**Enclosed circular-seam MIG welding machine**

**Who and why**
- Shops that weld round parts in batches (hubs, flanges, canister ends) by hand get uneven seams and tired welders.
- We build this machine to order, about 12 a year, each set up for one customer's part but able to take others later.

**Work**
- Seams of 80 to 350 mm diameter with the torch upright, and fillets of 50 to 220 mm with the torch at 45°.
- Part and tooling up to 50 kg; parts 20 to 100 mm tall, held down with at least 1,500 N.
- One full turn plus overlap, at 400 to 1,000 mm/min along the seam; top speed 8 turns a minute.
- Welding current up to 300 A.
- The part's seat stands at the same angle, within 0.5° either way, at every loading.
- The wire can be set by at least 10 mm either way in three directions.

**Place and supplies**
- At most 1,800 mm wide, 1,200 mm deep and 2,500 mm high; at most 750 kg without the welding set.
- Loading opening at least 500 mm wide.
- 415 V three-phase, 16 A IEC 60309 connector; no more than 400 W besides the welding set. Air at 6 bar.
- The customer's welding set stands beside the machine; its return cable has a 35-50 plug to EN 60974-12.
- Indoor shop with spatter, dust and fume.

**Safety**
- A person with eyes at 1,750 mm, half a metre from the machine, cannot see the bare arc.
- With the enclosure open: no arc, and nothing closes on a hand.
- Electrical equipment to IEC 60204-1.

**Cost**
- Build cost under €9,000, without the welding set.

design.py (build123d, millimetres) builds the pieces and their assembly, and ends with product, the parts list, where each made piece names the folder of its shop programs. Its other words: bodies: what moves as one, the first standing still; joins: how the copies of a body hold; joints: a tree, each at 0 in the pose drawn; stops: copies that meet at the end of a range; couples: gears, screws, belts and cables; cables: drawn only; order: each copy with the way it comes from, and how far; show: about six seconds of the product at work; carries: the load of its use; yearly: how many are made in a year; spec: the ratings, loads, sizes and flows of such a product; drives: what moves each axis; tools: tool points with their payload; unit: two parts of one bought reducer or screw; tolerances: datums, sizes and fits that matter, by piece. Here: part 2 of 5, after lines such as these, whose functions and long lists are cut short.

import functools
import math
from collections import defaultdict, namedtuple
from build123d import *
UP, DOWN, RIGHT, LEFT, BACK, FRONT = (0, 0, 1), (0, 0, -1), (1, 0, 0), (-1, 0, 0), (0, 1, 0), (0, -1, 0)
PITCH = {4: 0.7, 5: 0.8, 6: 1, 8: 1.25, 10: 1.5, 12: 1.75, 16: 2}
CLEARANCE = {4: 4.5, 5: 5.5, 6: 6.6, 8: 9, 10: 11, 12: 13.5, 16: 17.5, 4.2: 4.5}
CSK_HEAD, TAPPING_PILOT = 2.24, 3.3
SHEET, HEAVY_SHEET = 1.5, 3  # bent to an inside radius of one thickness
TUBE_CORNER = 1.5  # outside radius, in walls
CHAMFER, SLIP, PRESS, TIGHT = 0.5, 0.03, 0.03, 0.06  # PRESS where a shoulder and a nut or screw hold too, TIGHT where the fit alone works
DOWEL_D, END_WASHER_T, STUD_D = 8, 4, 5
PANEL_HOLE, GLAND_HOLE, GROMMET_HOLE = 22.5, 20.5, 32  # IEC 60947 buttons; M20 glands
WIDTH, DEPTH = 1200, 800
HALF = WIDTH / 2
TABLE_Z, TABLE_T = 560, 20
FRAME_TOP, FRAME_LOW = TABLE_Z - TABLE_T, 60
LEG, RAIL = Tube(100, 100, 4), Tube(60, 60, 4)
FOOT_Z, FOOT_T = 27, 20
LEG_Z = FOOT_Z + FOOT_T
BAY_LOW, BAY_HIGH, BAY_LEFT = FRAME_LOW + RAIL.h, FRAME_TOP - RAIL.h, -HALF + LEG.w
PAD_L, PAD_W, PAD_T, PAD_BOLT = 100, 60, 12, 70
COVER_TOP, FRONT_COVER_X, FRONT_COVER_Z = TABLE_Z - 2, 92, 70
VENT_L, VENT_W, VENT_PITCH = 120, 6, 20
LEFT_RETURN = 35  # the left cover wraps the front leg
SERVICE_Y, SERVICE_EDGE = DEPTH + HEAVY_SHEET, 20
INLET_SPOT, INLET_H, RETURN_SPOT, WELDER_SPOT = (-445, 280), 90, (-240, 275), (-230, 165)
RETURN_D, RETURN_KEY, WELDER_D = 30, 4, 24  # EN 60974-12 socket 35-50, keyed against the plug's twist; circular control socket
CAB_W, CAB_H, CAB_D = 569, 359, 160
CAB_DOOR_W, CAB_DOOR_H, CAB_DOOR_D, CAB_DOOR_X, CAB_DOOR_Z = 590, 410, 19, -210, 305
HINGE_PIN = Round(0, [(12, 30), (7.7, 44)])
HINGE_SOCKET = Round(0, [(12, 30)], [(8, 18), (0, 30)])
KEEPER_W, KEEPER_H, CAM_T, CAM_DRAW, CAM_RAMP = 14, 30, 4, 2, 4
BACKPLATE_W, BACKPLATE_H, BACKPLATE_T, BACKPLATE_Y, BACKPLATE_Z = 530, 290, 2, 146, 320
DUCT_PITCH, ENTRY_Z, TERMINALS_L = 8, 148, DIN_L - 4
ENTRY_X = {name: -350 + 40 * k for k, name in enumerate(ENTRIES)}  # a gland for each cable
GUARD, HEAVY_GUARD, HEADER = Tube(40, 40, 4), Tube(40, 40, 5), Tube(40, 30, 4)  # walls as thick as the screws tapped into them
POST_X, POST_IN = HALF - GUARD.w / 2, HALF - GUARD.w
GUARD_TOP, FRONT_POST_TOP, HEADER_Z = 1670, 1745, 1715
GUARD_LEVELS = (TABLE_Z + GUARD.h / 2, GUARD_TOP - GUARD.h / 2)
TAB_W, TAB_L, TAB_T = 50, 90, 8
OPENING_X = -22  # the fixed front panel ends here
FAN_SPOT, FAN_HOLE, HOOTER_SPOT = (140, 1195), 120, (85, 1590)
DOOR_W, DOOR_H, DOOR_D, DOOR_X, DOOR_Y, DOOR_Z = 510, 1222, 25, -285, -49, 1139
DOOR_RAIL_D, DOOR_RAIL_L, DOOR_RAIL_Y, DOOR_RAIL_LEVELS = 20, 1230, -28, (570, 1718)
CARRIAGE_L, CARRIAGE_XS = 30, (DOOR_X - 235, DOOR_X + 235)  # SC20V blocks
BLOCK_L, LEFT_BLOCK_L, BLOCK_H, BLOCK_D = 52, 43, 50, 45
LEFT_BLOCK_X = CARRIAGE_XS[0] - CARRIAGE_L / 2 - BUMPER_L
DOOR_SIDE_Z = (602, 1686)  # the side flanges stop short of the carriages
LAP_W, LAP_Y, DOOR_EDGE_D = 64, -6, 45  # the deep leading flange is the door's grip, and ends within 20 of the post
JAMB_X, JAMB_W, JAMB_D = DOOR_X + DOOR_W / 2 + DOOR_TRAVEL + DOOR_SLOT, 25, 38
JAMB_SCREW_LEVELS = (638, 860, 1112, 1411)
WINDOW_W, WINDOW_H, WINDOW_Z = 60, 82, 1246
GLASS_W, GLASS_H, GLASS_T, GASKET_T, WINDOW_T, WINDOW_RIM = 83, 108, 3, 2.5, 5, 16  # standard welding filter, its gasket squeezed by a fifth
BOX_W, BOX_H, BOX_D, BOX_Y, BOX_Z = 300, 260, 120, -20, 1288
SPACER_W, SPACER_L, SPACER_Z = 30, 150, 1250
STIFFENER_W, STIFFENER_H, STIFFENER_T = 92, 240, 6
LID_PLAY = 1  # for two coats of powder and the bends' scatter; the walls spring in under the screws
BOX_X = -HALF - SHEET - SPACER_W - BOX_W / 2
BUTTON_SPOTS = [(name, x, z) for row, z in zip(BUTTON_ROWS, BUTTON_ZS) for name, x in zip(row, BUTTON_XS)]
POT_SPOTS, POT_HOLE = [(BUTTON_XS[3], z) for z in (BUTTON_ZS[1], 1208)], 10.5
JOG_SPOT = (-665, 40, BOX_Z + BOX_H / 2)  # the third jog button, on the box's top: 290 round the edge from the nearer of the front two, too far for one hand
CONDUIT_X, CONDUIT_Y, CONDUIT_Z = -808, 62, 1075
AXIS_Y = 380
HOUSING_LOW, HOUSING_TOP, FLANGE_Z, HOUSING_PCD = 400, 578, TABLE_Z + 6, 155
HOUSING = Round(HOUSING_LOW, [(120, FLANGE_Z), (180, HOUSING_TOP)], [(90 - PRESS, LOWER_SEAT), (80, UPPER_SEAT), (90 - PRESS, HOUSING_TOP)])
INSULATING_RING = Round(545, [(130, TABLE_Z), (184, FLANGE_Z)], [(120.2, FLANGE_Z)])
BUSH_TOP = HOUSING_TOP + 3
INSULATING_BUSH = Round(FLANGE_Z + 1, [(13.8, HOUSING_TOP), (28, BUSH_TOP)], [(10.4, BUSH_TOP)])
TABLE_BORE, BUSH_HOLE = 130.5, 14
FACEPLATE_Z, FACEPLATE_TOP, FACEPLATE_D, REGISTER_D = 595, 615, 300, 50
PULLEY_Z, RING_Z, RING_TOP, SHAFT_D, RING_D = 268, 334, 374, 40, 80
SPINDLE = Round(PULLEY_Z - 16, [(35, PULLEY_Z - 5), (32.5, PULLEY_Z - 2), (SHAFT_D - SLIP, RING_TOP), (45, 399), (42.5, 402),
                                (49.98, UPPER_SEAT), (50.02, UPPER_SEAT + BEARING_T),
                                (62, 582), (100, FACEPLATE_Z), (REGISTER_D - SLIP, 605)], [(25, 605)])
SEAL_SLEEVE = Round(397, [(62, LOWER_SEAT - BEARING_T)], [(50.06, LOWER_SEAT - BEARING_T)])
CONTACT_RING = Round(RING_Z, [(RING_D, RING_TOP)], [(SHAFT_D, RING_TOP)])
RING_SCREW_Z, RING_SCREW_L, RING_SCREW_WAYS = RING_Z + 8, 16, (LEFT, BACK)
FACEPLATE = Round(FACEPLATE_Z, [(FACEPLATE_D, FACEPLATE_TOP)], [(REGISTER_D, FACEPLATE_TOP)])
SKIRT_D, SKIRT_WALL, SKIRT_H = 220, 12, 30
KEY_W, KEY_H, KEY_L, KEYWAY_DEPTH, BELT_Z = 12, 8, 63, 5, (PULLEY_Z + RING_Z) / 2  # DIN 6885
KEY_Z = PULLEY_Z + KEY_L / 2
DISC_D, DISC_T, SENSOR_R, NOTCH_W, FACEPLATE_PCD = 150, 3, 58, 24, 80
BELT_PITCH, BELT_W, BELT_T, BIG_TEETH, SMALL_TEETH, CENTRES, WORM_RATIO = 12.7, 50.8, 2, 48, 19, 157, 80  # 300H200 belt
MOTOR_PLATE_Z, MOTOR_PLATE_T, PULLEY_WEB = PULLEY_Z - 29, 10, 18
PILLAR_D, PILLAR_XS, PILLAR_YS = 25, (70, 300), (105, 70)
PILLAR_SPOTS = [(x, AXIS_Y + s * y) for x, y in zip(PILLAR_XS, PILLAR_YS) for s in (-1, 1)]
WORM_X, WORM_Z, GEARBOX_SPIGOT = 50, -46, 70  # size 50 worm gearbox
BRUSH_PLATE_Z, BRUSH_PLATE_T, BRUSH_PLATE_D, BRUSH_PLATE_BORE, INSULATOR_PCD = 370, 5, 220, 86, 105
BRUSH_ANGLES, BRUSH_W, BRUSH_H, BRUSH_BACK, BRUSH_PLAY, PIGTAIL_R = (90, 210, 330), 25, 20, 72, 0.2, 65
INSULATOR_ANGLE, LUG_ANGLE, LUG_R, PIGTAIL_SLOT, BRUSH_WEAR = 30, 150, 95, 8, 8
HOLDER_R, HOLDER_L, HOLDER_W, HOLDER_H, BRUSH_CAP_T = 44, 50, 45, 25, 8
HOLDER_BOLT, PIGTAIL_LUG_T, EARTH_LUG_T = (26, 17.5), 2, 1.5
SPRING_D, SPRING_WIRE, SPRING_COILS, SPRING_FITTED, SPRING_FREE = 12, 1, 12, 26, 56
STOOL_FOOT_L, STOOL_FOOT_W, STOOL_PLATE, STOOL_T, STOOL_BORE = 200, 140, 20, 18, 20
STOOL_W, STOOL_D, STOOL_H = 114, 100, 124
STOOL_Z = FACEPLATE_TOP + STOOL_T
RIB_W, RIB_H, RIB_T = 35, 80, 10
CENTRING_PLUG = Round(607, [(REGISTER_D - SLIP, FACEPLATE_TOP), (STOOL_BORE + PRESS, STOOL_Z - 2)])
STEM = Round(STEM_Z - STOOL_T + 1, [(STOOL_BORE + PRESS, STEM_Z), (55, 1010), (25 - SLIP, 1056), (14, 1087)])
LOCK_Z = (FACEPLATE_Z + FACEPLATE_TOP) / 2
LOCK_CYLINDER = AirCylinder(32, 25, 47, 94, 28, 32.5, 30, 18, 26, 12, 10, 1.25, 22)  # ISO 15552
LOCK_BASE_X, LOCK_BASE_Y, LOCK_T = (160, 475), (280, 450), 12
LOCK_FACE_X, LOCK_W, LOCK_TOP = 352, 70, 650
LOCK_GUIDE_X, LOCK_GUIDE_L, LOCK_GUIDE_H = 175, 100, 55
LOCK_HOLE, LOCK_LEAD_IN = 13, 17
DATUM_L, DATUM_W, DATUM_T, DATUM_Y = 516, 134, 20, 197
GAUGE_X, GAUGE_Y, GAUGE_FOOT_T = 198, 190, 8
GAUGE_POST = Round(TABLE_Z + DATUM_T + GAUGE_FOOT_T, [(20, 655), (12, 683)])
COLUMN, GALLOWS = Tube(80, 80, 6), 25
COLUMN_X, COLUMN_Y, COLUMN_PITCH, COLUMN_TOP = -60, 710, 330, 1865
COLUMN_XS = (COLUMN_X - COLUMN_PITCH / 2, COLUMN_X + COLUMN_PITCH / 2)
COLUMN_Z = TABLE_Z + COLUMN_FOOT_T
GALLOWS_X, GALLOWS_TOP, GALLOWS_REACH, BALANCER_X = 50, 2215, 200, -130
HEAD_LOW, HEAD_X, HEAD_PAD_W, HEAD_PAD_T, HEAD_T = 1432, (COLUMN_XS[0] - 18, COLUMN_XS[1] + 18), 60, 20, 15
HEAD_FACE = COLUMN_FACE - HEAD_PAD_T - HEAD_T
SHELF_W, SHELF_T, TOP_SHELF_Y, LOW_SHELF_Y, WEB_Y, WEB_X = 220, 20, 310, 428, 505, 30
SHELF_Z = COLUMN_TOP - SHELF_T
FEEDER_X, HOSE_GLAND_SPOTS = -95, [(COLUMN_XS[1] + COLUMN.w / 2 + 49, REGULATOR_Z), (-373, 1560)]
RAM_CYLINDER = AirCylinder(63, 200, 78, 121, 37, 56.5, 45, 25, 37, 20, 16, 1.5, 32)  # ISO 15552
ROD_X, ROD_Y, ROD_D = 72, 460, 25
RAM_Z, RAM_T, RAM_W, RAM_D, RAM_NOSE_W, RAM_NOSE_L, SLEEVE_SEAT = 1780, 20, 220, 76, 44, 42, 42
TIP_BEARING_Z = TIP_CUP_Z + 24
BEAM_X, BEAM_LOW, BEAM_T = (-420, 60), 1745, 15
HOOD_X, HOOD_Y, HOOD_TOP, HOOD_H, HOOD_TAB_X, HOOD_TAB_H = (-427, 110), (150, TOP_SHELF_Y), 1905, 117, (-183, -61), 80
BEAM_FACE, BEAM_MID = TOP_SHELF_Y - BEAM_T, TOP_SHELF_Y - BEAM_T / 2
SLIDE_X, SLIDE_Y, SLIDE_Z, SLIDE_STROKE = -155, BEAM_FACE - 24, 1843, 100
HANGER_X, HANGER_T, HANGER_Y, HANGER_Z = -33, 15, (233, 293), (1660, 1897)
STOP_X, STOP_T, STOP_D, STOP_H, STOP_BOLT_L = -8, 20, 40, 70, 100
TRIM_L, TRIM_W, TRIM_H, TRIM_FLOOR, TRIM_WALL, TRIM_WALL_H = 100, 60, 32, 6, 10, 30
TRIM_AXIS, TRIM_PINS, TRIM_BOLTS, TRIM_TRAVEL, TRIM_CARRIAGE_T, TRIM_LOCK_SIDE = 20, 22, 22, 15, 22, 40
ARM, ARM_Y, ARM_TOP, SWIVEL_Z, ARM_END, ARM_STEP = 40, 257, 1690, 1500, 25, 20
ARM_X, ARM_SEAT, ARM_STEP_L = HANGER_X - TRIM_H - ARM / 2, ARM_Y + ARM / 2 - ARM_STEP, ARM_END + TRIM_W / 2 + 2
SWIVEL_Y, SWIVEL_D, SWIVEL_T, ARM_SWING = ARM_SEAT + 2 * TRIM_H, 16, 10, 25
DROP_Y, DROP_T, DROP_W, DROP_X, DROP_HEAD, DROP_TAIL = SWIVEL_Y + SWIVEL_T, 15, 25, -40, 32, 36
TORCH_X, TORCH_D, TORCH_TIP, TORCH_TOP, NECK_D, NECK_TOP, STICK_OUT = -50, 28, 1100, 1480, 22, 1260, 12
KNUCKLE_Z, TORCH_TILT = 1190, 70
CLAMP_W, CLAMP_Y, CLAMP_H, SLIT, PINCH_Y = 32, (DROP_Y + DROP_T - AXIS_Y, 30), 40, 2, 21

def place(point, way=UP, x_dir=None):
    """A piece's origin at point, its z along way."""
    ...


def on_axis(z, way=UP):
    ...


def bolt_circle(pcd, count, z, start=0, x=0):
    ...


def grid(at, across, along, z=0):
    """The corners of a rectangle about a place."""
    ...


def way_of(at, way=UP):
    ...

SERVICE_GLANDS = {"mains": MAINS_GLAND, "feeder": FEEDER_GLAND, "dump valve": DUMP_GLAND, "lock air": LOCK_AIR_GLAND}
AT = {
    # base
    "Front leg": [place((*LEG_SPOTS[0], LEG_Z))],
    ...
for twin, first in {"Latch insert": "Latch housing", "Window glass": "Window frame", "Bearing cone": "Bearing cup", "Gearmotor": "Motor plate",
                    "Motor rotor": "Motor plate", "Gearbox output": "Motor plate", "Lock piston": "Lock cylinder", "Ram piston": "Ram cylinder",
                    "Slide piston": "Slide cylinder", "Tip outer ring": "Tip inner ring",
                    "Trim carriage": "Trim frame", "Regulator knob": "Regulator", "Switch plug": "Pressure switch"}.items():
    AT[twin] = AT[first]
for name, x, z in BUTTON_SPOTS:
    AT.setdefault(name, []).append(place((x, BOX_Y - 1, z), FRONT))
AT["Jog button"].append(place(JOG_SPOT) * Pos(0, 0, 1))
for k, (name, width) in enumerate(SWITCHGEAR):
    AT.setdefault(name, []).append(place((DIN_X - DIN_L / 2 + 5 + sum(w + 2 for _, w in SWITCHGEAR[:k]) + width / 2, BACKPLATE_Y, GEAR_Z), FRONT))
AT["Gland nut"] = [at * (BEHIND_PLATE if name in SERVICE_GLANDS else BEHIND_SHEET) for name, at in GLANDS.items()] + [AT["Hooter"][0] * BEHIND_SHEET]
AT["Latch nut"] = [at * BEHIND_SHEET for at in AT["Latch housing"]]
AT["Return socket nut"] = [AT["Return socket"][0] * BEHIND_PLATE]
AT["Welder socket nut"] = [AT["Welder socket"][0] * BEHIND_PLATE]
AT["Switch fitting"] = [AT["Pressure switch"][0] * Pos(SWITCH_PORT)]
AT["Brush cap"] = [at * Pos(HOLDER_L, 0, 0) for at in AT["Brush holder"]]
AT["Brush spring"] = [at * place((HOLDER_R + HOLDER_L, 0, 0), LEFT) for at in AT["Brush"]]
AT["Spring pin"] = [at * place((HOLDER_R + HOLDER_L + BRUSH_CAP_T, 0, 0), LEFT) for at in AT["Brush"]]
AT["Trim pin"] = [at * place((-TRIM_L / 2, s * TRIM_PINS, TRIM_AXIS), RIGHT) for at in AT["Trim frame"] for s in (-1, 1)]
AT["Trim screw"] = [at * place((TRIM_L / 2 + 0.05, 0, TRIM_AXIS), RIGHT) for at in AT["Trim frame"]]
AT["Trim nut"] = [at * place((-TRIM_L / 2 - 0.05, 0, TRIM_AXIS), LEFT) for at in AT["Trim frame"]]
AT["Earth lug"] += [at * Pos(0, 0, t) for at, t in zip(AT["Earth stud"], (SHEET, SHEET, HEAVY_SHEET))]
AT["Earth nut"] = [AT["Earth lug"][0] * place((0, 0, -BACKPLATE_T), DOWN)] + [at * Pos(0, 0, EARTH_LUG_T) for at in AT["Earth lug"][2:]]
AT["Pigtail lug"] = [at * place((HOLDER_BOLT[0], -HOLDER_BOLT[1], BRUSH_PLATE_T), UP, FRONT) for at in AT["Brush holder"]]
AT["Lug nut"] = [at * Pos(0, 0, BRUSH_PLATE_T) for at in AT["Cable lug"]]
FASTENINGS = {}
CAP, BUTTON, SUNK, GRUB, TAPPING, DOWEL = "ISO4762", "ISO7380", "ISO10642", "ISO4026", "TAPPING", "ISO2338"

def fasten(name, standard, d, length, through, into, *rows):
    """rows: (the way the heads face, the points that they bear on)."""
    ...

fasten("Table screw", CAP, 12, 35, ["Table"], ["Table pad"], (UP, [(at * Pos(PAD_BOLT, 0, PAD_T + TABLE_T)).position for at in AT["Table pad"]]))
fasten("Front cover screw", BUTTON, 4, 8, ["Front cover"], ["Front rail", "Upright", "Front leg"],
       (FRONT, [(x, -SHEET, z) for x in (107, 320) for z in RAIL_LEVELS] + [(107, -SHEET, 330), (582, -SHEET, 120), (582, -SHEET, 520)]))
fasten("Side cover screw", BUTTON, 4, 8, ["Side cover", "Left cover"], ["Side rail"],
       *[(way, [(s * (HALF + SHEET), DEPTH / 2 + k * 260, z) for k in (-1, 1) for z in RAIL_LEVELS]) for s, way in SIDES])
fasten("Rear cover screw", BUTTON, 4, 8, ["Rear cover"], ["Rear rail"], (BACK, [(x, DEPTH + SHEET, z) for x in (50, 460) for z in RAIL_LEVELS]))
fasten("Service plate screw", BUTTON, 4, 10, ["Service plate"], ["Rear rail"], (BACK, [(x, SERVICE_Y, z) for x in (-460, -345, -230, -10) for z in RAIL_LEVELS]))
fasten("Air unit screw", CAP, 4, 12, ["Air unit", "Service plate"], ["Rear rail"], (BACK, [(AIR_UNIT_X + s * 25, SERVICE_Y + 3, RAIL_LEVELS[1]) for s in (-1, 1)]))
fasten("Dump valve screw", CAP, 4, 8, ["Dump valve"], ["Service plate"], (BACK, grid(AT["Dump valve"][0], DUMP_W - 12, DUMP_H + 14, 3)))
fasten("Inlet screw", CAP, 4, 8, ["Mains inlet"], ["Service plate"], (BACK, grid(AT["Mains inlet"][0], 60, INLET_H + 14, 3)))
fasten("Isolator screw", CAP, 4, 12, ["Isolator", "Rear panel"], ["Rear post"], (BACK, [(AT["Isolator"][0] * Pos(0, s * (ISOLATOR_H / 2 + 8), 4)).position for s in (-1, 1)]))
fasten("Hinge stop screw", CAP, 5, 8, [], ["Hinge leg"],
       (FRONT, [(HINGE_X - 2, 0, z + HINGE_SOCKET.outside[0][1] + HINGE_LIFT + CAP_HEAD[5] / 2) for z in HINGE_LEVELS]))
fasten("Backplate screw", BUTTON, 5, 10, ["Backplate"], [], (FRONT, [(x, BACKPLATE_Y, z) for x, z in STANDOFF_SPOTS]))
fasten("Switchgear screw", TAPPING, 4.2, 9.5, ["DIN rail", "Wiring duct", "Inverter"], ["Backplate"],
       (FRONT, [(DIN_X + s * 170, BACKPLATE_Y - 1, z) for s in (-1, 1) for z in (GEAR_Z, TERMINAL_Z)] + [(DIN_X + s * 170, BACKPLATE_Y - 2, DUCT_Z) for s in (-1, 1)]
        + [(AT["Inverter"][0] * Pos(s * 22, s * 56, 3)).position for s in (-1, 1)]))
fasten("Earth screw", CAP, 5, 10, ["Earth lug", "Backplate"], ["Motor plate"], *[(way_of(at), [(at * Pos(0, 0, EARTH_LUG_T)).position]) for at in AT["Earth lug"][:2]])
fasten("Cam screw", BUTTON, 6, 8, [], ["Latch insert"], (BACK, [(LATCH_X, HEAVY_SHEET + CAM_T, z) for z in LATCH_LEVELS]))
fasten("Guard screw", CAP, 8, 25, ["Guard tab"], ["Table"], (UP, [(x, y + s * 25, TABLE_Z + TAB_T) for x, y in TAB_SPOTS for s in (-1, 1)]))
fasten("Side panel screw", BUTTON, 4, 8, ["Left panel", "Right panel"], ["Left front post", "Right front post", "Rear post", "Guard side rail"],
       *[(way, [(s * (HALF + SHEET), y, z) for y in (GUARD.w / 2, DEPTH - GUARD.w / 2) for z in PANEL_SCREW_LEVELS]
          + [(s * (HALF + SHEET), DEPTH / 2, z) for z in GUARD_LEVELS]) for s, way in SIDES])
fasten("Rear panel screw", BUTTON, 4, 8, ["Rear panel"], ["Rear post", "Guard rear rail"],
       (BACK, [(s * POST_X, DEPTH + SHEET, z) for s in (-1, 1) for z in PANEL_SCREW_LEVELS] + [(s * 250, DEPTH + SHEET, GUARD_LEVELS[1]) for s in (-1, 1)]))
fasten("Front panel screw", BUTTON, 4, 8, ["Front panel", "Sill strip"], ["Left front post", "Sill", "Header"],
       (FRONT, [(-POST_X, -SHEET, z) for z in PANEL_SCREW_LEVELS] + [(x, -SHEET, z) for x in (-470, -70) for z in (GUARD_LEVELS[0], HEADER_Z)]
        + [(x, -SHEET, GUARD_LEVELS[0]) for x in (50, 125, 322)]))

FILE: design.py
fasten("Fan screw", TAPPING, 4.2, 9.5, ["Fume fan"], ["Right panel"], (RIGHT, grid(AT["Fume fan"][0], 114, 114, 3)))
fasten("Feeder screw", CAP, 5, 12, ["Wire feeder", "Rear panel"], ["Guard rear rail"], (BACK, [(FEEDER_X + x, DEPTH + SHEET + 4, GUARD_LEVELS[1]) for x in (-65, -40, 40, 65)]))
fasten("Jamb screw", BUTTON, 4, 10, ["Door jamb"], ["Right front post"], (FRONT, [(JAMB_X + 15, -HEAVY_SHEET, z) for z in JAMB_SCREW_LEVELS]))
fasten("Door switch screw", CAP, 4, 10, ["Door switch", "Door magnet"], ["Door jamb"],
       (LEFT, [(at * Pos(0, s * 15, 6)).position for at in AT["Door switch"] + AT["Door magnet"] for s in (-1, 1)]))
fasten("Rail block screw", CAP, 5, 55, ["Rail block", "Painted rail block"], ["Left front post", "Right front post", "Table"],
       (FRONT, [(s * POST_X, -BLOCK_D, z + k * 18) for s in (-1, 1) for z in DOOR_RAIL_LEVELS for k in (-1, 1)]))
fasten("Rail set screw", GRUB, 6, 8, [], ["Rail block", "Painted rail block"],
       (FRONT, [(s * POST_IN, DOOR_RAIL_Y - DOOR_RAIL_D / 2 - 8, z) for s in (-1, 1) for z in DOOR_RAIL_LEVELS]))
fasten("Door screw", CAP, 6, 12, ["Door"], ["Door carriage"], (FRONT, [(x, DOOR_Y - SHEET, z + k * 20) for x in CARRIAGE_XS for z in DOOR_RAIL_LEVELS for k in (-1, 1)]))
fasten("Window screw", BUTTON, 4, 6, ["Window retainer"], ["Window frame"], (BACK, grid(AT["Window retainer"][0], GLASS_W + WINDOW_RIM, GLASS_H - 30, SHEET)))
fasten("Box screw", CAP, 5, 45, ["Box stiffener", "Button box", "Box spacer", "Left panel"], ["Left front post"],
       (LEFT, [(BOX_X + BOX_W / 2 - SHEET - STIFFENER_T, GUARD.w / 2, SPACER_Z + z) for z in (20, SPACER_L / 2, SPACER_L - 20)]))
fasten("Lid screw", TAPPING, 4.2, 9.5, ["Button box"], ["Box lid"],
       *[(way, [(BOX_X + s * 110, BOX_Y + BOX_D - 12, BOX_Z + way[2] * BOX_H / 2) for s in (-1, 1)]) for way in (UP, DOWN)])
fasten("Housing screw", BUTTON, 10, 40, ["Insulating ring"], ["Table"], (UP, bolt_circle(HOUSING_PCD, 6, BUSH_TOP + END_WASHER_T)))  # 20 N m, for the laminate
fasten("Faceplate screw", SUNK, 8, 30, ["Faceplate"], ["Spindle"], (UP, bolt_circle(FACEPLATE_PCD, 6, FACEPLATE_TOP, 30)))
fasten("Faceplate dowel", DOWEL, DOWEL_D, 32, [], ["Faceplate", "Spindle"], (UP, bolt_circle(FACEPLATE_PCD, 1, FACEPLATE_TOP)))  # clocks the lock hole to the keyway
fasten("Ring set screw", GRUB, 8, RING_SCREW_L, [], [],
       *[(way, [Vector(0, AXIS_Y, RING_SCREW_Z) + Vector(way) * ((SHAFT_D - SLIP) / 2 + RING_SCREW_L)]) for way in RING_SCREW_WAYS])
fasten("Skirt screw", SUNK, 5, 30, ["Faceplate"], ["Spatter skirt"], (UP, bolt_circle(SKIRT_D - SKIRT_WALL, 3, FACEPLATE_TOP, 60)))
fasten("Fixture screw", CAP, 10, 35, ["Stool foot"], ["Faceplate"], (UP, grid(on_axis(STOOL_Z), 156, 70)))
fasten("Stem screw", CAP, 10, 30, [], ["Fixture stem"], (DOWN, [(0, AXIS_Y, STOOL_Z + STOOL_H - END_WASHER_T)]))
fasten("Brush plate screw", CAP, 6, 12, ["Brush plate"], [], (DOWN, bolt_circle(INSULATOR_PCD, 3, BRUSH_PLATE_Z, INSULATOR_ANGLE)))
fasten("Holder screw", CAP, 5, 20, ["Brush plate", "Pigtail lug"], ["Brush holder"],
       (UP, [(at * Pos(*HOLDER_BOLT, BRUSH_PLATE_T)).position for at in AT["Brush holder"]] + [(at * Pos(0, 0, PIGTAIL_LUG_T)).position for at in AT["Pigtail lug"]]))
fasten("Brush cap screw", CAP, 4, 16, ["Brush cap"], ["Brush holder"],
       *[(way_of(at, RIGHT), [(at * Pos(BRUSH_CAP_T, s * HOLDER_BOLT[1], -(BRUSH_H + BRUSH_PLAY) / 2)).position for s in (-1, 1)]) for at in AT["Brush cap"]])
fasten("Lug screw", CAP, 8, 20, ["Cable lug", "Brush plate"], [], (DOWN, [(AT["Cable lug"][0] * Pos(0, 0, -4)).position]))
fasten("Gearbox screw", CAP, 8, 25, ["Motor plate"], ["Gearmotor"], (UP, bolt_circle(85, 4, MOTOR_PLATE_Z + MOTOR_PLATE_T, 45, CENTRES)))
fasten("Motor plate screw", CAP, 10, 30, [], ["Motor pillar"], (UP, [(*spot, MOTOR_PLATE_Z + MOTOR_PLATE_T + 2) for spot in PILLAR_SPOTS]))
fasten("Pulley screw", CAP, 10, 20, [], ["Gearbox output"], (UP, [(CENTRES, AXIS_Y, RING_Z + END_WASHER_T)]))
fasten("Lock base screw", CAP, 8, 25, ["Lock base"], ["Table"], (UP, [(x, y, TABLE_Z + LOCK_T) for x in (200, 450) for y in (LOCK_BASE_Y[0] + 14, LOCK_BASE_Y[1] - 14)]))
fasten("Lock guide screw", CAP, 8, 65, ["Lock guide"], ["Lock base"], (UP, grid(place((LOCK_GUIDE_X + LOCK_GUIDE_L / 2, AXIS_Y, TABLE_Z + LOCK_T + LOCK_GUIDE_H)), 70, 46)))
fasten("Lock cylinder screw", CAP, 6, 25, ["Lock bracket"], ["Lock cylinder"], (LEFT, grid(AT["Lock bracket"][0], LOCK_CYLINDER.bolts, LOCK_CYLINDER.bolts)))
fasten("Lock cover screw", BUTTON, 5, 10, ["Lock cover"], ["Lock bracket"], (UP, [(LOCK_FACE_X - LOCK_T / 2, AXIS_Y + s * 26, LOCK_TOP) for s in (-1, 1)]))
fasten("Datum screw", SUNK, 8, 35, ["Datum plate"], ["Table"], (UP, [(s * 220, DATUM_Y + 45, TABLE_Z + DATUM_T) for s in (-1, 1)]))
fasten("Gauge screw", CAP, 6, 20, ["Gauge foot"], ["Datum plate"], (UP, [(GAUGE_X + 34, GAUGE_Y + s * 11, GAUGE_POST.start) for s in (-1, 1)]))
fasten("Column screw", CAP, 16, 30, ["Column foot"], ["Table"],
       (UP, [(COLUMN_X + s * x, COLUMN_Y + y, COLUMN_Z) for s in (-1, 1) for x, y in ((240, 15), (85, 55), (35, -20))]))
fasten("Column dowel", DOWEL, DOWEL_D, 28, [], ["Column foot", "Table"], (UP, [(COLUMN_X + s * 245, COLUMN_Y + 55, COLUMN_Z) for s in (-1, 1)]))
fasten("Head screw", CAP, 12, 30, ["Head plate"], ["Head pad"], (FRONT, [(x, HEAD_FACE, z) for x in COLUMN_XS for z in (1490, 1650, 1810)]))
fasten("Head dowel", DOWEL, DOWEL_D, 28, [], ["Head plate", "Head pad"], (FRONT, [(x, HEAD_FACE, 1570) for x in COLUMN_XS]))
fasten("Balancer screw", CAP, 8, 40, ["Gallows arm"], ["Spring balancer"], (BACK, [(BALANCER_X, COLUMN_Y + GALLOWS / 2, GALLOWS_TOP - GALLOWS / 2)]))
fasten("Distributor screw", CAP, 4, 35, ["Distributor"], ["Right column post", "Table"],
       *[(way_of(at), [(at * Pos(0, s * 18, 28)).position for s in (-1, 1)]) for at in AT["Distributor"]])
fasten("Regulator screw", CAP, 5, 10, ["Regulator"], ["Right column post"], (RIGHT, [(AT["Regulator"][0] * Pos(2, 24, s * 15)).position for s in (-1, 1)]))
fasten("Valve screw", CAP, 4, 35, ["Valve"], ["Top shelf", "Slide beam", "Table"], *[(way_of(at), [(at * Pos(x, 0, 26)).position for x in (-19, 3)]) for at in AT["Valve"]])
fasten("Cylinder screw", CAP, 8, 80, ["Top shelf", "Cylinder riser"], ["Ram cylinder"], (DOWN, grid(on_axis(SHELF_Z), RAM_CYLINDER.bolts, RAM_CYLINDER.bolts)))
fasten("Rod screw", CAP, 10, 20, [], ["Guide rod"], (DOWN, [(s * ROD_X, ROD_Y, HEAD_LOW - END_WASHER_T) for s in (-1, 1)]))
fasten("Coupling screw", CAP, 8, 30, ["Ram plate"], ["Rod coupling"], (DOWN, [(0, AXIS_Y + s * 28, RAM_Z) for s in (-1, 1)]))
fasten("Tip screw", BUTTON, 5, 10, [], ["Quill"], (DOWN, [(0, AXIS_Y, TIP_BEARING_Z - 1.2)]))
fasten("Beam screw", SUNK, 10, 35, ["Slide beam"], ["Top shelf"], (FRONT, [(x, BEAM_FACE, SHELF_Z + SHELF_T / 2) for x in (-90, -25, 40)]))
fasten("Slide screw", CAP, 6, 60, ["Slide cylinder"], ["Slide beam"], (FRONT, grid(place((SLIDE_X - 69, SLIDE_Y - 24, SLIDE_Z), FRONT), 80, 45)))
fasten("Hanger screw", CAP, 8, 25, ["Hanger"], ["Slide piston"], (RIGHT, grid(place((HANGER_X + HANGER_T, SLIDE_Y, SLIDE_Z), RIGHT), 20, 40)))
fasten("Stop block screw", CAP, 8, 50, ["Stop block"], ["Slide beam"], (FRONT, [(STOP_X + STOP_T / 2, BEAM_FACE - STOP_D, SLIDE_Z + s * 23) for s in (-1, 1)]))
fasten("Trim lock screw", CAP, 6, 20, [], [], *[(way_of(at, BACK), [(at * Pos(0, TRIM_PINS + DOWEL_D / 2 + 20, TRIM_AXIS)).position]) for at in AT["Trim frame"]])
fasten("Trim frame screw", BUTTON, 6, 20, ["Trim frame"], ["Hanger", "Trim arm", "Trim carriage"],
       *[(way_of(at), grid(at, TRIM_BOLTS, TRIM_BOLTS, TRIM_FLOOR)) for at in AT["Trim frame"]])
fasten("Trim arm screw", CAP, 6, 55, ["Trim arm"], ["Trim carriage"], (LEFT, grid(AT["Trim frame"][0], TRIM_BOLTS, TRIM_BOLTS, TRIM_H + ARM)))
fasten("Swivel disc screw", SUNK, 6, 25, ["Swivel"], ["Trim carriage"], (BACK, grid(AT["Swivel"][0], TRIM_BOLTS, TRIM_BOLTS, SWIVEL_T)))
# Each pivot's screw, at 35 N m, clamps its faces for some 25 N m; torch and lead ask 7
fasten("Swivel screw", CAP, 10, 25, [], [], (BACK, [(ARM_X, DROP_Y + DROP_T + END_WASHER_T, SWIVEL_Z)]))
fasten("Tilt screw", CAP, 10, 30, [], ["Torch clamp"], (FRONT, [(TORCH_X, DROP_Y - END_WASHER_T, KNUCKLE_Z)]))
fasten("Clamp screw", CAP, 6, 30, [], [], (LEFT, [(TORCH_X - CLAMP_W / 2, AXIS_Y + PINCH_Y, KNUCKLE_Z)]))
fasten("Apron screw", CAP, 6, 16, ["Apron"], ["Slide beam"], (RIGHT, [(BEAM_X[1] + HEAVY_SHEET, BEAM_MID, BEAM_LOW + z) for z in (12, 52)]))
fasten("Stay screw", BUTTON, 6, 12, ["Shroud stay"], ["Low shelf"], (UP, [(SHELF_W / 2 - 11, y, HEAD_LOW + SHELF_T + HEAVY_SHEET) for y in (440, 516)]))
fasten("Hood screw", BUTTON, 5, 12, ["Hood", "Pressure switch"], ["Slide beam"],
       (UP, [(x, BEAM_MID, HOOD_TOP) for x in (-390, -220)] + [(AT["Pressure switch"][0] * Pos(s * 62, 0, 3)).position for s in (-1, 1)]))


# ======== Features

Drilled = namedtuple("Drilled", "at along d depth through tap tap_depth pitch ream countersink")
DRILLED = defaultdict(list)  # each piece's drilled holes, in its own coordinates
MIN_Z = (Align.CENTER, Align.CENTER, Align.MIN)
DRILL_POINT = 0.3  # height of a 118 degree point, in diameters


def crossings(solid, at, along):
    """Distances from a point, along a line, at which it enters and leaves the metal."""
    found = sorted((p - at).dot(along) for p, _ in solid.find_intersection_points(Axis(at, along)))
    return [s for k, s in enumerate(found) if s > -0.01 and (k == 0 or s - found[k - 1] > 0.01)]


def hole(at, along, d, depth, through=True, tap=False, ream=False, pitch=None, countersink=0):
    """A drilled, reamed or tapped hole of finished size d. A blind thread is drilled two pitches deeper; a reamed hole has a lead-in."""
    at, along = (tuple(round(v, 4) + 0 for v in p) for p in (at, along))
    pitch = (pitch or PITCH[d]) if tap else 0
    depth, countersink = round(depth, 2), round(d + 2 * CHAMFER, 2) if ream else countersink
    return Drilled(at, along, d - pitch, depth + (0 if through else 2 * pitch), through, d if tap else 0, depth if tap else 0, pitch, ream, countersink)


def drill(name, *holes):
    """Cuts holes in the piece that is being built."""
    tools = []
    for h in holes:
        mouth, lead = (h.tap or h.d) / 2, 1
        if h.countersink:
            outline = [(0, -lead), (h.countersink / 2 + lead, -lead), (mouth, h.countersink / 2 - mouth)]
        else:
            outline = [(0, -lead), (mouth, -lead)]
        if h.through:
            outline += [(mouth, h.depth + lead), (0, h.depth + lead)]
        else:
            outline += [(mouth, h.tap_depth), (h.d / 2, h.tap_depth)] if h.tap else []
            outline += [(h.d / 2, h.depth), (0, h.depth + DRILL_POINT * h.d)]
        section = Face(Wire.make_polygon([(r, 0, z) for r, z in outline]))
        tools.append(Plane(h.at, z_dir=h.along).location * Solid.revolve(section, 360, Axis.Z))
        if h not in DRILLED[name]:
            DRILLED[name].append(h)
    add(tools, mode=Mode.SUBTRACT)


def screw_holes(part, name):
    """Clearance holes, threads and dowel holes for every fastening that names the piece, on any of its copies."""
    holes = {}
    for screws, f in FASTENINGS.items():
        if name not in f.through + f.into:
            continue
        for local in [copy.inverse() * screw for copy in AT[name] for screw in AT[screws]]:
            head, along = local.position, Vector(way_of(local, DOWN))
            hits = crossings(part.part, head, along)
            if len(hits) < 2 or hits[0] > f.length - 0.5:
                continue
            at, wall, reach = head + along * hits[0], hits[1] - hits[0], f.length - hits[0]
            if name in f.through:
                last = max(s for s in hits if s < f.length)
                new = hole(at, along, CLEARANCE[f.d], last - hits[0], countersink=round(CSK_HEAD * f.d, 2) if f.standard == SUNK else 0)
            elif f.standard == DOWEL:
                new = hole(at, along, f.d, wall, ream=True)
            elif f.standard == TAPPING:
                new = hole(at, along, TAPPING_PILOT, wall)
            elif wall <= 22:
                new = hole(at, along, f.d, wall, tap=True)
            else:
                new = hole(at, along, f.d, math.ceil(reach + 2 * PITCH[f.d]), through=False, tap=True)
            holes.setdefault(tuple(round(v, 1) for v in new.at), new)
    drill(name, *holes.values())


def local(name, point):
    """A point of the machine in the coordinates of a piece."""
    return (AT[name][0].inverse() * Pos(tuple(point))).position


def span(x0, x1, y0, y1, mode=Mode.ADD):
    """A rectangle of a sketch, by its sides."""
    with Locations(((x0 + x1) / 2, (y0 + y1) / 2)):
        Rectangle(abs(x1 - x0), abs(y1 - y0), mode=mode)


def cut_outs(name, d, points):
    """Round openings in a sketch, at points of the machine."""
    with Locations(*[tuple(local(name, p))[:2] for p in points]):
        Circle(d / 2, mode=Mode.SUBTRACT)


def block(x0, x1, y0, y1, z0, z1, mode=Mode.ADD):
    with Locations(((x0 + x1) / 2, (y0 + y1) / 2, (z0 + z1) / 2)):
        Box(x1 - x0, y1 - y0, z1 - z0, mode=mode)


def boss(d, length, at=(0, 0, 0), way=UP, mode=Mode.ADD):
    with Locations(place(at, way)):
        Cylinder(d / 2, length, align=MIN_Z, mode=mode)


def tube_section(tube):
    with BuildSketch() as sketch:
        RectangleRounded(tube.w, tube.h, TUBE_CORNER * tube.wall)
        RectangleRounded(tube.w - 2 * tube.wall, tube.h - 2 * tube.wall, (TUBE_CORNER - 1) * tube.wall, mode=Mode.SUBTRACT)
    return sketch.sketch


def half_section(*points):
    """The outline (radius, z) of a round piece, to be revolved about z."""
    with BuildSketch(Plane.XZ) as sketch:
        Polygon(*points, align=None)
    return sketch.sketch


def is_relief(steps, k):
    return 0 < k < len(steps) - 1 and steps[k][0] < min(steps[k - 1][0], steps[k + 1][0]) and steps[k][1] - steps[k - 1][1] <= 4


def is_groove(steps, k):
    return is_relief([(-d, end) for d, end in steps], k)


def contour(start, steps, inside=False):
    """Points (radius, z) along turned steps, with a chamfer on each standing edge; those at a thread's relief and a circlip's groove stay square."""
    sign, points = -1 if inside else 1, []
    for k, (d, end) in enumerate(steps):
        levels = (steps[k - 1][1] - start if k else 0, end - start)
        for z, way in zip(levels, (1, -1)):
            other = k - way
            drop = sign * (d - steps[other][0]) / 2 if 0 <= other < len(steps) else math.inf
            square = d == 0 or drop <= CHAMFER or (is_groove(steps, other) if inside else is_relief(steps, other) and d < steps[other - way][0])
            points += [(d / 2, z)] if square else [(d / 2 - sign * CHAMFER, z), (d / 2, z + way * CHAMFER)][::way]
    return points


def turned_section(shape):
    bore = shape.inside or [(0, shape.outside[-1][1])]
    return half_section(*contour(shape.start, shape.outside), *contour(shape.start, bore, inside=True)[::-1])


def flange(start, end, height, t=SHEET, up=False):
    """A square bend on the edge from start to end of a sheet that lies on z = 0, to the left of that edge; height is taken outside."""
    start, end = Vector(start), Vector(end)
    along, s = (end - start).normalized(), 1 if up else -1
    plane = Plane(start + Vector(0, 0, 0 if up else t), x_dir=along.cross(Vector(UP)), z_dir=-along)
    with BuildSketch(plane) as sketch:
        with Locations((0, s * 2 * t)):
            Circle(2 * t)
            Circle(t, mode=Mode.SUBTRACT)
        span(0, 2 * t, 0, s * 2 * t, Mode.INTERSECT)
        span(t, 2 * t, s * 2 * t, s * height)
    extrude(sketch.sketch, amount=(end - start).length, dir=along)


def pan_sides(width, height, depth, up=False):
    """Four flanges round a sheet, to the outside sizes given. The corner seams are welded shut, but drawn open"""
    x, y = width / 2 - 2 * SHEET, height / 2 - 2 * SHEET
    corners = [(-x, -y), (x, -y), (x, y), (-x, y)]
    for start, end in zip(corners, corners[1:] + corners[:1]):
        flange(start, end, depth, up=up)


def sawn_tube(tube, length, name=None):
    with BuildPart() as part:
        extrude(tube_section(tube), amount=length)
        if name:
            screw_holes(part, name)
    return part.part


def turned(shape, name=None):
    with BuildPart() as part:
        revolve(turned_section(shape), Axis.Z)
        if name:
            screw_holes(part, name)
    return part.part


def plate(x0, x1, y0, y1, t, name=None, corner=0):
    with BuildPart() as part:
        with BuildSketch() as outline:
            span(x0, x1, y0, y1)
            if corner:
                fillet(outline.vertices(), corner)
        extrude(amount=t)
        if name:
            screw_holes(part, name)
    return part.part


def gusset(width, height, t):
    with BuildPart() as part:
        with BuildSketch():
            Polygon((8, 0), (width, 0), (width, 6), (4, height), (0, height), (0, 8), align=None)  # the heel clears the weld
        extrude(amount=t)
    return part.part


# ======== Base

def make_leg():
    return sawn_tube(LEG, FRAME_TOP - LEG_Z)


def make_front_leg():
    return sawn_tube(LEG, FRAME_TOP - LEG_Z, "Front leg")


def make_hinge_leg():
    return sawn_tube(LEG, FRAME_TOP - LEG_Z, "Hinge leg")


def make_front_rail():
    return sawn_tube(RAIL, WIDTH - 2 * LEG.w, "Front rail")


def make_rear_rail():
    return sawn_tube(RAIL, WIDTH - 2 * LEG.w, "Rear rail")


def make_side_rail():
    return sawn_tube(RAIL, DEPTH - 2 * LEG.w, "Side rail")


def make_cross_rail():
    return sawn_tube(RAIL, DEPTH - 2 * RAIL.w)


def make_upright():
    return sawn_tube(RAIL, BAY_HIGH - BAY_LOW, "Upright")


def make_foot_plate():
    with BuildPart() as part:
        with BuildSketch():
            RectangleRounded(LEG.w, LEG.h, TUBE_CORNER * LEG.wall)
        extrude(amount=FOOT_T)
        drill("Foot plate", hole((0, 0, 0), UP, 16, FOOT_T, tap=True))
    return part.part


def make_floor_pan():
    """Shuts the drive in from below"""
    with BuildPart() as part:
        with BuildSketch():
            Rectangle(WIDTH - RAIL.w, DEPTH - RAIL.w)
            with GridLocations(WIDTH - LEG.w, DEPTH - LEG.w, 2, 2):
                Rectangle(LEG.w + 12, LEG.w + 12, mode=Mode.SUBTRACT)
        extrude(amount=SHEET)
    return part.part


def make_table_pad():
    return plate(0, PAD_L, -PAD_W / 2, PAD_W / 2, PAD_T, "Table pad")


def make_motor_pillar():
    with BuildPart() as part:
        Cylinder(PILLAR_D / 2, MOTOR_PLATE_Z - BAY_LOW, align=MIN_Z)
        screw_holes(part, "Motor pillar")
    return part.part


def make_table():
    with BuildPart() as part:
        with BuildSketch():
            RectangleRounded(WIDTH, DEPTH, 4)
            cut_outs("Table", TABLE_BORE, [(0, AXIS_Y, 0)])
            cut_outs("Table", GROMMET_HOLE, [at.position for at in AT["Grommet"]])
        extrude(amount=TABLE_T)
        screw_holes(part, "Table")
        drill("Table", *[hole(local("Table", at.position), DOWN, 12, TABLE_T, tap=True) for at in AT["Eye bolt"]])
    return part.part


def make_front_cover():
    return plate(0, HALF - 2 - FRONT_COVER_X, 0, COVER_TOP - 16 - FRONT_COVER_Z, SHEET, "Front cover")


def side_cover_outline(front):
    with BuildSketch() as sketch:
        span(2 - DEPTH / 2, front, 0, COVER_TOP - FRAME_LOW)
        with Locations((0, 180)), GridLocations(VENT_L + 30, VENT_PITCH, 2, 6):  # air for the motor
            SlotOverall(VENT_L, VENT_W, mode=Mode.SUBTRACT)
    return sketch.sketch


def make_side_cover():
    with BuildPart() as part:
        extrude(side_cover_outline(DEPTH / 2 - 2), amount=SHEET)
        screw_holes(part, "Side cover")
    return part.part


def make_left_cover():
    edge = DEPTH / 2 - SHEET
    with BuildPart() as part:
        extrude(side_cover_outline(edge), amount=SHEET)
        flange((edge, 0), (edge, FRAME_TOP - FRAME_LOW), LEFT_RETURN)
        screw_holes(part, "Left cover")
    return part.part


def make_rear_cover():
    """Comes off bare, for work on the drive and the brushes"""
    return plate(SERVICE_EDGE + 1, HALF - 2, 0, COVER_TOP - FRAME_LOW, SHEET, "Rear cover")


def make_service_plate():
    name = "Service plate"
    with BuildPart() as part:
        with BuildSketch():
            span(2 - HALF, SERVICE_EDGE, 0, COVER_TOP - FRAME_LOW)
            cut_outs(name, GLAND_HOLE, [(x, 0, z) for x, z in SERVICE_GLANDS.values()])
            cut_outs(name, WELDER_D + 0.5, [AT["Welder socket"][0].position])
            cut_outs(name, RETURN_D + 0.5, [AT["Return socket"][0].position])
            with Locations((RETURN_SPOT[0], RETURN_SPOT[1] + RETURN_D / 2 - FRAME_LOW)):
                Rectangle(RETURN_KEY + 0.3, RETURN_KEY + 1, mode=Mode.SUBTRACT)
            cut_outs(name, STUD_D, [AT["Earth stud"][2].position])
        extrude(amount=HEAVY_SHEET)
        screw_holes(part, name)
    return part.part


# ======== Control cabinet

def make_cabinet():
    with BuildPart() as part:
        with BuildSketch():
            Rectangle(CAB_W - 4 * SHEET, CAB_H - 4 * SHEET)
            cut_outs("Cabinet", GLAND_HOLE, [(x, 0, ENTRY_Z) for x in ENTRY_X.values()])
            cut_outs("Cabinet", 7.1, [at.position for at in AT["Standoff"]])
            cut_outs("Cabinet", STUD_D, [AT["Earth stud"][0].position])
        extrude(amount=SHEET)
        pan_sides(CAB_W, CAB_H, CAB_D, up=True)
    return part.part


def make_latch_keeper():
    """Tacked in with the door shut on it, so that the cam bears."""
    edge, y = KEEPER_W / 2 - 2 * SHEET, KEEPER_H / 2
    with BuildPart() as part:
        with BuildSketch():
            span(-KEEPER_W / 2, edge, -y, y)
        extrude(amount=SHEET)
        flange((edge, -y), (edge, y), 25)
    return part.part


def make_cabinet_door():
    with BuildPart() as part:
        with BuildSketch():
            Rectangle(CAB_DOOR_W - 4 * SHEET, CAB_DOOR_H - 4 * SHEET)
            cut_outs("Cabinet door", PANEL_HOLE, [at.position for at in AT["Latch housing"]])
            cut_outs("Cabinet door", STUD_D, [AT["Earth stud"][1].position])
        extrude(amount=SHEET)
        pan_sides(CAB_DOOR_W, CAB_DOOR_H, CAB_DOOR_D)
    return part.part


def make_hinge_pin():
    return turned(HINGE_PIN)


def make_hinge_socket():
    return turned(HINGE_SOCKET)


def make_backplate():
    return plate(-BACKPLATE_W / 2, BACKPLATE_W / 2, -BACKPLATE_H / 2, BACKPLATE_H / 2, BACKPLATE_T, "Backplate")


# ======== Guard and door

def make_left_front_post():
    return sawn_tube(HEAVY_GUARD, FRONT_POST_TOP - TABLE_Z, "Left front post")


def make_right_front_post():
    return sawn_tube(HEAVY_GUARD, FRONT_POST_TOP - TABLE_Z, "Right front post")


def make_rear_post():
    return sawn_tube(GUARD, GUARD_TOP - TABLE_Z, "Rear post")


def make_guard_side_rail():
    return sawn_tube(GUARD, DEPTH - 2 * GUARD.w, "Guard side rail")


def make_guard_rear_rail():
    return sawn_tube(HEAVY_GUARD, 2 * POST_IN, "Guard rear rail")


def make_sill():
    return sawn_tube(GUARD, 2 * POST_IN, "Sill")


def make_header():
    return sawn_tube(HEADER, 2 * POST_IN, "Header")


def make_guard_tab():
    return plate(-TAB_W / 2, TAB_W / 2, -TAB_L / 2, TAB_L / 2, TAB_T, "Guard tab")


def make_door_jamb():
    """Its flange screens the slot beside the shut door from the arc"""
    t, height = HEAVY_SHEET, DOOR_SIDE_Z[1] - DOOR_SIDE_Z[0]
    with BuildPart() as part:
        with BuildSketch():
            span(2 * t, JAMB_W, 0, height)
        extrude(amount=t)
        flange((2 * t, height), (2 * t, 0), JAMB_D, t, up=True)
        screw_holes(part, "Door jamb")
    return part.part


def make_left_panel():
    with BuildPart() as part:
        with BuildSketch():
            span(2, DEPTH - 2, 0, GUARD_TOP - TABLE_Z)
            cut_outs("Left panel", GLAND_HOLE, [(0, CONDUIT_Y, CONDUIT_Z)])
        extrude(amount=SHEET)
        screw_holes(part, "Left panel")
    return part.part


def make_right_panel():
    with BuildPart() as part:
        with BuildSketch():
            span(2, DEPTH - 2, 0, GUARD_TOP - TABLE_Z)
            cut_outs("Right panel", FAN_HOLE, [(0, *FAN_SPOT)])
            cut_outs("Right panel", GLAND_HOLE, [(0, *HOOTER_SPOT)])
        extrude(amount=SHEET)
        screw_holes(part, "Right panel")
    return part.part


def make_rear_panel():
    with BuildPart() as part:
        with BuildSketch():
            span(2 - HALF, HALF - 2, 0, GUARD_TOP - TABLE_Z)
            cut_outs("Rear panel", GLAND_HOLE, [(x, 0, z) for x, z in HOSE_GLAND_SPOTS])
        extrude(amount=SHEET)
        screw_holes(part, "Rear panel")
    return part.part


def make_front_panel():
    """The fixed half of the front, over which the door parks"""
    edge, low, high = OPENING_X - 2 * SHEET, DOOR_SIDE_Z[0] - TABLE_Z, DOOR_SIDE_Z[1] - TABLE_Z
    with BuildPart() as part:
        with BuildSketch():
            span(LEFT_BLOCK_X + 2, edge, 2, HEADER_Z + 12 - TABLE_Z)
            span(6 - HALF, edge, low - 4, high + 4)
        extrude(amount=SHEET)
        flange((edge, low), (edge, high), 14)
        screw_holes(part, "Front panel")
    return part.part


def make_sill_strip():
    return plate(0, HALF - BLOCK_L - 3 - OPENING_X, 2 - GUARD.h / 2, GUARD.h / 2, SHEET, "Sill strip")


def make_rail_block(name="Rail block", length=BLOCK_L):
    with BuildPart() as part:
        with BuildSketch():
            span(-DOOR_RAIL_Y - BLOCK_D, -DOOR_RAIL_Y, -BLOCK_H / 2, BLOCK_H / 2)
        extrude(amount=length)
        drill(name, hole((0, 0, 0), UP, DOOR_RAIL_D + SLIP, length, ream=True))
        screw_holes(part, name)
    return part.part


def make_painted_rail_block():
    return make_rail_block("Painted rail block", LEFT_BLOCK_L)


def make_door_rail():
    """Too long for the lathe, so its ends are broken by hand and have no turned chamfer"""
    with BuildPart() as part:
        Cylinder(DOOR_RAIL_D / 2, DOOR_RAIL_L, align=MIN_Z)
    return part.part

def make_door():
    x, y = DOOR_W / 2 - 2 * SHEET, DOOR_H / 2 - 2 * SHEET
    low, high = (z - DOOR_Z for z in DOOR_SIDE_Z)
    with BuildPart() as part:
        with BuildSketch():
            Rectangle(2 * x, 2 * y)
            with Locations((0, WINDOW_Z - DOOR_Z)):
                RectangleRounded(WINDOW_W, WINDOW_H, 2, mode=Mode.SUBTRACT)
            with Locations(*[tuple(local("Door", at.position))[:2] for at in AT["Door screw"] if at.position.Z < DOOR_Z]):
                SlotOverall(10, CLEARANCE[6], rotation=90, mode=Mode.SUBTRACT)  # the lower carriages are set to their rail
        extrude(amount=SHEET)
        for start, end in (((-x, -y), (x, -y)), ((x, y), (-x, y)), ((-x, high), (-x, low))):
            flange(start, end, DOOR_D)
        flange((x, low), (x, high), DOOR_EDGE_D)
        screw_holes(part, "Door")
    return part.part


def make_door_lap_strip():
    """Laps the fixed panel when the door is shut"""
    height = DOOR_SIDE_Z[1] - DOOR_SIDE_Z[0]
    with BuildPart() as part:
        with BuildSketch():
            span(-LAP_W, -2 * SHEET, 0, height)
        extrude(amount=SHEET)
        flange((-2 * SHEET, 0), (-2 * SHEET, height), LAP_Y - DOOR_Y - 3, up=True)
    return part.part


def make_window_frame():
    with BuildPart() as part:
        with BuildSketch():
            RectangleRounded(GLASS_W + 2 * WINDOW_RIM, GLASS_H + 2 * WINDOW_RIM, 4)
            Rectangle(GLASS_W + 0.6, GLASS_H + 0.6, mode=Mode.SUBTRACT)
        extrude(amount=WINDOW_T)
        screw_holes(part, "Window frame")
    return part.part


def make_window_gasket():
    with BuildPart() as part:
        with BuildSketch():
            Rectangle(GLASS_W - 1, GLASS_H - 1)
            RectangleRounded(WINDOW_W + 10, WINDOW_H + 10, 2, mode=Mode.SUBTRACT)
        extrude(amount=GASKET_T)
    return part.part


def make_window_retainer():
    with BuildPart() as part:
        with BuildSketch():
            RectangleRounded(GLASS_W + 2 * WINDOW_RIM, GLASS_H + 2 * WINDOW_RIM, 4)
            RectangleRounded(WINDOW_W + 8, WINDOW_H + 8, 2, mode=Mode.SUBTRACT)
        extrude(amount=SHEET)
        screw_holes(part, "Window retainer")
    return part.part


# ======== Button box

def make_box_spacer():
    return plate(-SPACER_W / 2, SPACER_W / 2, -GUARD.w / 2, GUARD.w / 2, SPACER_L, "Box spacer")


def make_box_stiffener():
    """Takes a blow on the stop button from the box's wall to its screws"""
    return plate(0, STIFFENER_W, -STIFFENER_H / 2, STIFFENER_H / 2, STIFFENER_T, "Box stiffener", corner=5)


def make_button_box():
    with BuildPart() as part:
        with BuildSketch():
            Rectangle(BOX_W - 4 * SHEET, BOX_H - 4 * SHEET)
            cut_outs("Button box", PANEL_HOLE, [(x, 0, z) for _, x, z in BUTTON_SPOTS])
            cut_outs("Button box", POT_HOLE, [(x, 0, z) for x, z in POT_SPOTS])
        extrude(amount=SHEET)
        pan_sides(BOX_W, BOX_H, BOX_D)
        screw_holes(part, "Button box")
        drill("Button box", hole(local("Button box", (CONDUIT_X, CONDUIT_Y, BOX_Z - BOX_H / 2)), BACK, GLAND_HOLE, SHEET),
              hole(local("Button box", JOG_SPOT), FRONT, PANEL_HOLE, SHEET))
    return part.part


def make_box_lid():
    with BuildPart() as part:
        with BuildSketch():
            Rectangle(BOX_W - 6 * SHEET - LID_PLAY, BOX_H - 6 * SHEET - LID_PLAY)
        extrude(amount=SHEET)
        pan_sides(BOX_W - 2 * SHEET - LID_PLAY, BOX_H - 2 * SHEET - LID_PLAY, 20, up=True)
        screw_holes(part, "Box lid")
    return part.part


# ======== Spindle

def make_insulating_ring():
    return turned(INSULATING_RING, "Insulating ring")


def make_insulating_bush():
    return turned(INSULATING_BUSH)


def make_spindle_housing():
    name = "Spindle housing"
    with BuildPart() as part:
        revolve(turned_section(HOUSING), Axis.Z)
        drill(name, *[hole(local(name, p), DOWN, BUSH_HOLE, HOUSING_TOP - FLANGE_Z) for p in bolt_circle(HOUSING_PCD, 6, HOUSING_TOP)])
        drill(name, *[hole(local(name, at.position), UP, 6, 12, through=False, tap=True) for at in AT["Stand-off insulator"]])
    return part.part


def make_spindle():
    with BuildPart() as part:
        revolve(turned_section(SPINDLE), Axis.Z)
        with BuildSketch(Plane((SHAFT_D / 2 - KEYWAY_DEPTH, 0, KEY_Z - SPINDLE.start), x_dir=UP, z_dir=RIGHT)):
            SlotOverall(KEY_L, KEY_W)
            span(SPINDLE.start - KEY_Z, 0, -KEY_W / 2, KEY_W / 2)
        extrude(amount=KEY_H, mode=Mode.SUBTRACT)
        screw_holes(part, "Spindle")
    return part.part


def make_seal_sleeve():
    return turned(SEAL_SLEEVE)


def make_contact_ring():
    with BuildPart() as part:
        revolve(turned_section(CONTACT_RING), Axis.Z)
        drill("Contact ring", *[hole(Vector(way) * RING_D / 2 + Vector(0, 0, RING_SCREW_Z - RING_Z), -Vector(way), 8, (RING_D - SHAFT_D) / 2, tap=True) for way in RING_SCREW_WAYS])
    return part.part


def make_home_disc():
    with BuildPart() as part:
        with BuildSketch():
            Circle(DISC_D / 2)
            Circle(SHAFT_D / 2 + 0.15, mode=Mode.SUBTRACT)
            span(SHAFT_D / 2 - KEYWAY_DEPTH + 0.5, SHAFT_D, 0.05 - KEY_W / 2, KEY_W / 2 - 0.05)  # the tongue for the keyway
            span(SENSOR_R - NOTCH_W / 2, DISC_D, 0, NOTCH_W, Mode.SUBTRACT)  # the notch's radial edge crosses the sensor as the lock hole meets its pin
        extrude(amount=DISC_T)
    return part.part


def make_motor_plate():
    with BuildPart() as part:
        with BuildSketch() as outline:
            for x, y in zip(PILLAR_XS, PILLAR_YS):
                span(PILLAR_XS[0] - 32 - CENTRES, x + 32 - CENTRES, -y - 20, y + 20)
            fillet(outline.vertices(), 8)
            Circle(GEARBOX_SPIGOT / 2 + 0.2, mode=Mode.SUBTRACT)
            with Locations(*[(x - CENTRES, y - AXIS_Y) for x, y in PILLAR_SPOTS]):  # slots to tension the belt
                SlotOverall(27, CLEARANCE[10], mode=Mode.SUBTRACT)
            cut_outs("Motor plate", 12.5, [AT["Home sensor"][0].position])
        extrude(amount=MOTOR_PLATE_T)
        screw_holes(part, "Motor plate")
    return part.part


def make_brush_plate():
    with BuildPart() as part:
        with BuildSketch():
            Circle(BRUSH_PLATE_D / 2)
            Circle(BRUSH_PLATE_BORE / 2, mode=Mode.SUBTRACT)
            with PolarLocations(BRUSH_PLATE_D / 2, 3, BRUSH_ANGLES[0]):  # the pigtails follow the brushes as they wear, and come out with them
                SlotCenterToCenter(BRUSH_PLATE_D - 2 * (PIGTAIL_R - BRUSH_WEAR), PIGTAIL_SLOT, mode=Mode.SUBTRACT)
        extrude(amount=BRUSH_PLATE_T)
        screw_holes(part, "Brush plate")
    return part.part


def make_brush_holder():
    """Open at the back: with the cap off, the brush goes in and out while all else stays in place."""
    half = (BRUSH_W + BRUSH_PLAY) / 2
    with BuildPart() as part:
        block(0, HOLDER_L, -HOLDER_W / 2, HOLDER_W / 2, -HOLDER_H, 0)
        block(0, HOLDER_L, -half, half, -BRUSH_H - BRUSH_PLAY, 0, Mode.SUBTRACT)
        screw_holes(part, "Brush holder")
    return part.part


def make_brush_cap():
    with BuildPart() as part:
        block(0, BRUSH_CAP_T, -HOLDER_W / 2, HOLDER_W / 2, -HOLDER_H, -CHAMFER)
        screw_holes(part, "Brush cap")
        drill("Brush cap", hole((BRUSH_CAP_T, 0, -(BRUSH_H + BRUSH_PLAY) / 2), LEFT, DOWEL_D, BRUSH_CAP_T, ream=True))
    return part.part


def make_brush_spring():
    """16 N on a new brush, 12 N on a worn one."""
    return ring(SPRING_D - 2 * SPRING_WIRE, SPRING_D, SPRING_FITTED)


def make_faceplate():
    with BuildPart() as part:
        revolve(turned_section(FACEPLATE), Axis.Z)
        screw_holes(part, "Faceplate")
        drill("Faceplate", hole((FACEPLATE_D / 2, 0, LOCK_Z - FACEPLATE_Z), LEFT, LOCK_HOLE, LOCK_CYLINDER.stroke, through=False, countersink=LOCK_LEAD_IN))  # takes the lock pin
    return part.part


def make_spatter_skirt():
    with BuildPart() as part:
        with BuildSketch():
            Circle(SKIRT_D / 2)
            Circle(SKIRT_D / 2 - SKIRT_WALL, mode=Mode.SUBTRACT)
        extrude(amount=SKIRT_H)
        screw_holes(part, "Spatter skirt")
    return part.part


# ======== Fixture, index lock and datum plate

def make_centring_plug():
    return turned(CENTRING_PLUG)


def make_stool_foot():
    with BuildPart() as part:
        with BuildSketch():
            RectangleRounded(STOOL_FOOT_L, STOOL_FOOT_W, 10)
        extrude(amount=STOOL_T)
        screw_holes(part, "Stool foot")
        drill("Stool foot", hole((0, 0, 0), UP, STOOL_BORE, STOOL_T, ream=True))
    return part.part


def make_stool_cheek():
    return plate(-STOOL_D / 2, STOOL_D / 2, -STOOL_H / 2, STOOL_H / 2, STOOL_PLATE)


def make_stool_rib():
    return gusset(RIB_W, RIB_H, RIB_T)


def make_stool_top():
    with BuildPart() as part:
        Box(STOOL_W, STOOL_D, STOOL_T, align=MIN_Z)
        drill("Stool top", hole((0, 0, STOOL_T), DOWN, STOOL_BORE, STOOL_T, ream=True))
    return part.part


def make_fixture_stem():
    return turned(STEM, "Fixture stem")
